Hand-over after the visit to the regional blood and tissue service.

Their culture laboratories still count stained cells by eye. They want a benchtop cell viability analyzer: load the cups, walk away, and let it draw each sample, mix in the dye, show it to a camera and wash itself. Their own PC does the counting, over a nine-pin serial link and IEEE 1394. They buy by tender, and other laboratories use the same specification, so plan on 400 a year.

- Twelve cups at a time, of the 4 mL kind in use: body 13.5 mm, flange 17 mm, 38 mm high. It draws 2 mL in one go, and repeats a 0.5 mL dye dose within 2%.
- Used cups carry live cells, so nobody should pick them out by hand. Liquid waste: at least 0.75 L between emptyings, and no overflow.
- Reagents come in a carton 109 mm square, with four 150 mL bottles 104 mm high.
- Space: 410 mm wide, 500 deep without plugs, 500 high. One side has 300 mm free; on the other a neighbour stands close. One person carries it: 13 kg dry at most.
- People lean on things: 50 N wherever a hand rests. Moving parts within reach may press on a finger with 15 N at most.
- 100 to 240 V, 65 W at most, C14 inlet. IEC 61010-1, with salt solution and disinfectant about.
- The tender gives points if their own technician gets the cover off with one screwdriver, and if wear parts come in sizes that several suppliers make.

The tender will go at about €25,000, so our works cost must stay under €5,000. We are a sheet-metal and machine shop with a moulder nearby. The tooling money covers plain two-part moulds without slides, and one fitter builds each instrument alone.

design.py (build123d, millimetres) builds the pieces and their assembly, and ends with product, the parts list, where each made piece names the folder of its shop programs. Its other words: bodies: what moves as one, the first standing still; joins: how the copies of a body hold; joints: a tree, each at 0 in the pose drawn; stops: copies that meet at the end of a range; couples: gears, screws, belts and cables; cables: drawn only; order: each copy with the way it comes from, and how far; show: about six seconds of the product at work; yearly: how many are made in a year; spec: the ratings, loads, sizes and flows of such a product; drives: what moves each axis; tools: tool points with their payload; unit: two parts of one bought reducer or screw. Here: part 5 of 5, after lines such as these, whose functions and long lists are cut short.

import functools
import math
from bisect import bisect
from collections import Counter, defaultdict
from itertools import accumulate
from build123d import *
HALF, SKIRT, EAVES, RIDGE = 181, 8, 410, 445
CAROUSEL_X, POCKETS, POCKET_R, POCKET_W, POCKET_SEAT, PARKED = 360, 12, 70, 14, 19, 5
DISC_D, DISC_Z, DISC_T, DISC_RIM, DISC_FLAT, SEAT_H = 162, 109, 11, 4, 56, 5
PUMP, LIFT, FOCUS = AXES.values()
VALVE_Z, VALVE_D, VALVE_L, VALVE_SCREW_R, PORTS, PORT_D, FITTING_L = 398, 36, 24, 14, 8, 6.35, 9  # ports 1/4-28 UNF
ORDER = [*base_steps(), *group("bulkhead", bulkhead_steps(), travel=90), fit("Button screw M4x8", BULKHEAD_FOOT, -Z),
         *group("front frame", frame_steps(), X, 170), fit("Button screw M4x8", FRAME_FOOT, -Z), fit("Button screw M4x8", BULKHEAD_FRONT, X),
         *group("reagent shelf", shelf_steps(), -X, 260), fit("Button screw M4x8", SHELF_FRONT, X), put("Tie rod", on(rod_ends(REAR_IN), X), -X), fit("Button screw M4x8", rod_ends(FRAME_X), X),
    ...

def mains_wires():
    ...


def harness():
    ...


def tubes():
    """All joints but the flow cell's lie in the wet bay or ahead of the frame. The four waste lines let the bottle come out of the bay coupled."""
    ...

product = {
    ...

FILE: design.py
    # Mains, 100 to 240 V, 65 W at most: inlet, fuse, two-pole switch, supply. The switch cuts all drives; there is no stop button. Earth goes to its own stud, then to the supply.
    # The cover is earthed by the toothed washers of its screws, the door by a wire from the rear panel.
    # 24 V, 4.5 A at most, from the supply to the control board: five stepper drivers, the fan (0.08 A) and the 5 V converter.
    # 5 V, 0.5 A, from the control board: processor, serial driver, sensors, lamp and lights. The camera is fed through its IEEE 1394 cable.
    # Valve, pump, focus, lift and carousel motors: a TMC2226 each, 1 A a phase (the valve's 1.25 A), on a four-core cable. None has a brake: the screws lock themselves.
    # Valve encoder: inputs A, B and index. Five slotted switches, the cup sensor, the waste level and bottle sensors and four liquid detectors: one input and one three-core cable each.
    # The carousel is driven only while the lift's upper switch is covered, which keeps the needle 6 or more above the disc.
    # The needle goes down only while a pocket's index hole stands in the home switch. To learn which pocket that is, the carousel rocks back 15 degrees at most, and ejects no cup.
    # No sample is begun once the level sensor sees 0.85 L of waste, or the strokes since the last emptying add up to 0.9 L. The pump runs only while the bottle sensor sees the bottle.
    # If the lift's lower switch isn't covered at the end of a stroke, the arm has met something and left its nut: the nut goes back up, and the run stops.
    # Lamp: a transistor output, 20 mA. Front lights (three) and bay lights (five): outputs through their resistors. Serial socket: RS-232 driver.
    "cables": mains_wires() + harness() + tubes(),
    "order": ORDER,
    "show": [{"move": {"carousel": -PARKED - 360 / POCKETS}, "seconds": 0.8}, {"move": {"sipper": LIFT["travel"][0]}, "seconds": 0.8}, {"move": {"syringe": PUMP["travel"][0]}, "seconds": 1.1},
             {"move": {"valve": -360 / PORTS, "focus": FOCUS["travel"][1]}, "light": True, "seconds": 0.4}, {"move": {"syringe": 0, "focus": FOCUS["travel"][0]}, "seconds": 1.1},
             {"move": {"sipper": 0, "focus": 0, "valve": 0}, "seconds": 0.8}, {"move": {"carousel": -PARKED - 4 * 360 / POCKETS}, "seconds": 1}],
    "spec": {"size": [CAROUSEL_X + DISC_D / 2, 2 * HALF, RIDGE], "grams": 11300, "volts": 230, "watts": 65,
             "loads": [{"joint": "syringe", "newtons": 35}, {"on": "Reagent shelf-1", "newtons": 8, "way": [0, 0, -1]},
                       {"on": "Carousel disc-1", "newtons": 50, "way": [0, 0, -1], "at": [CAROUSEL_X + DISC_FLAT, 0, DISC_Z + DISC_T]}]},
}
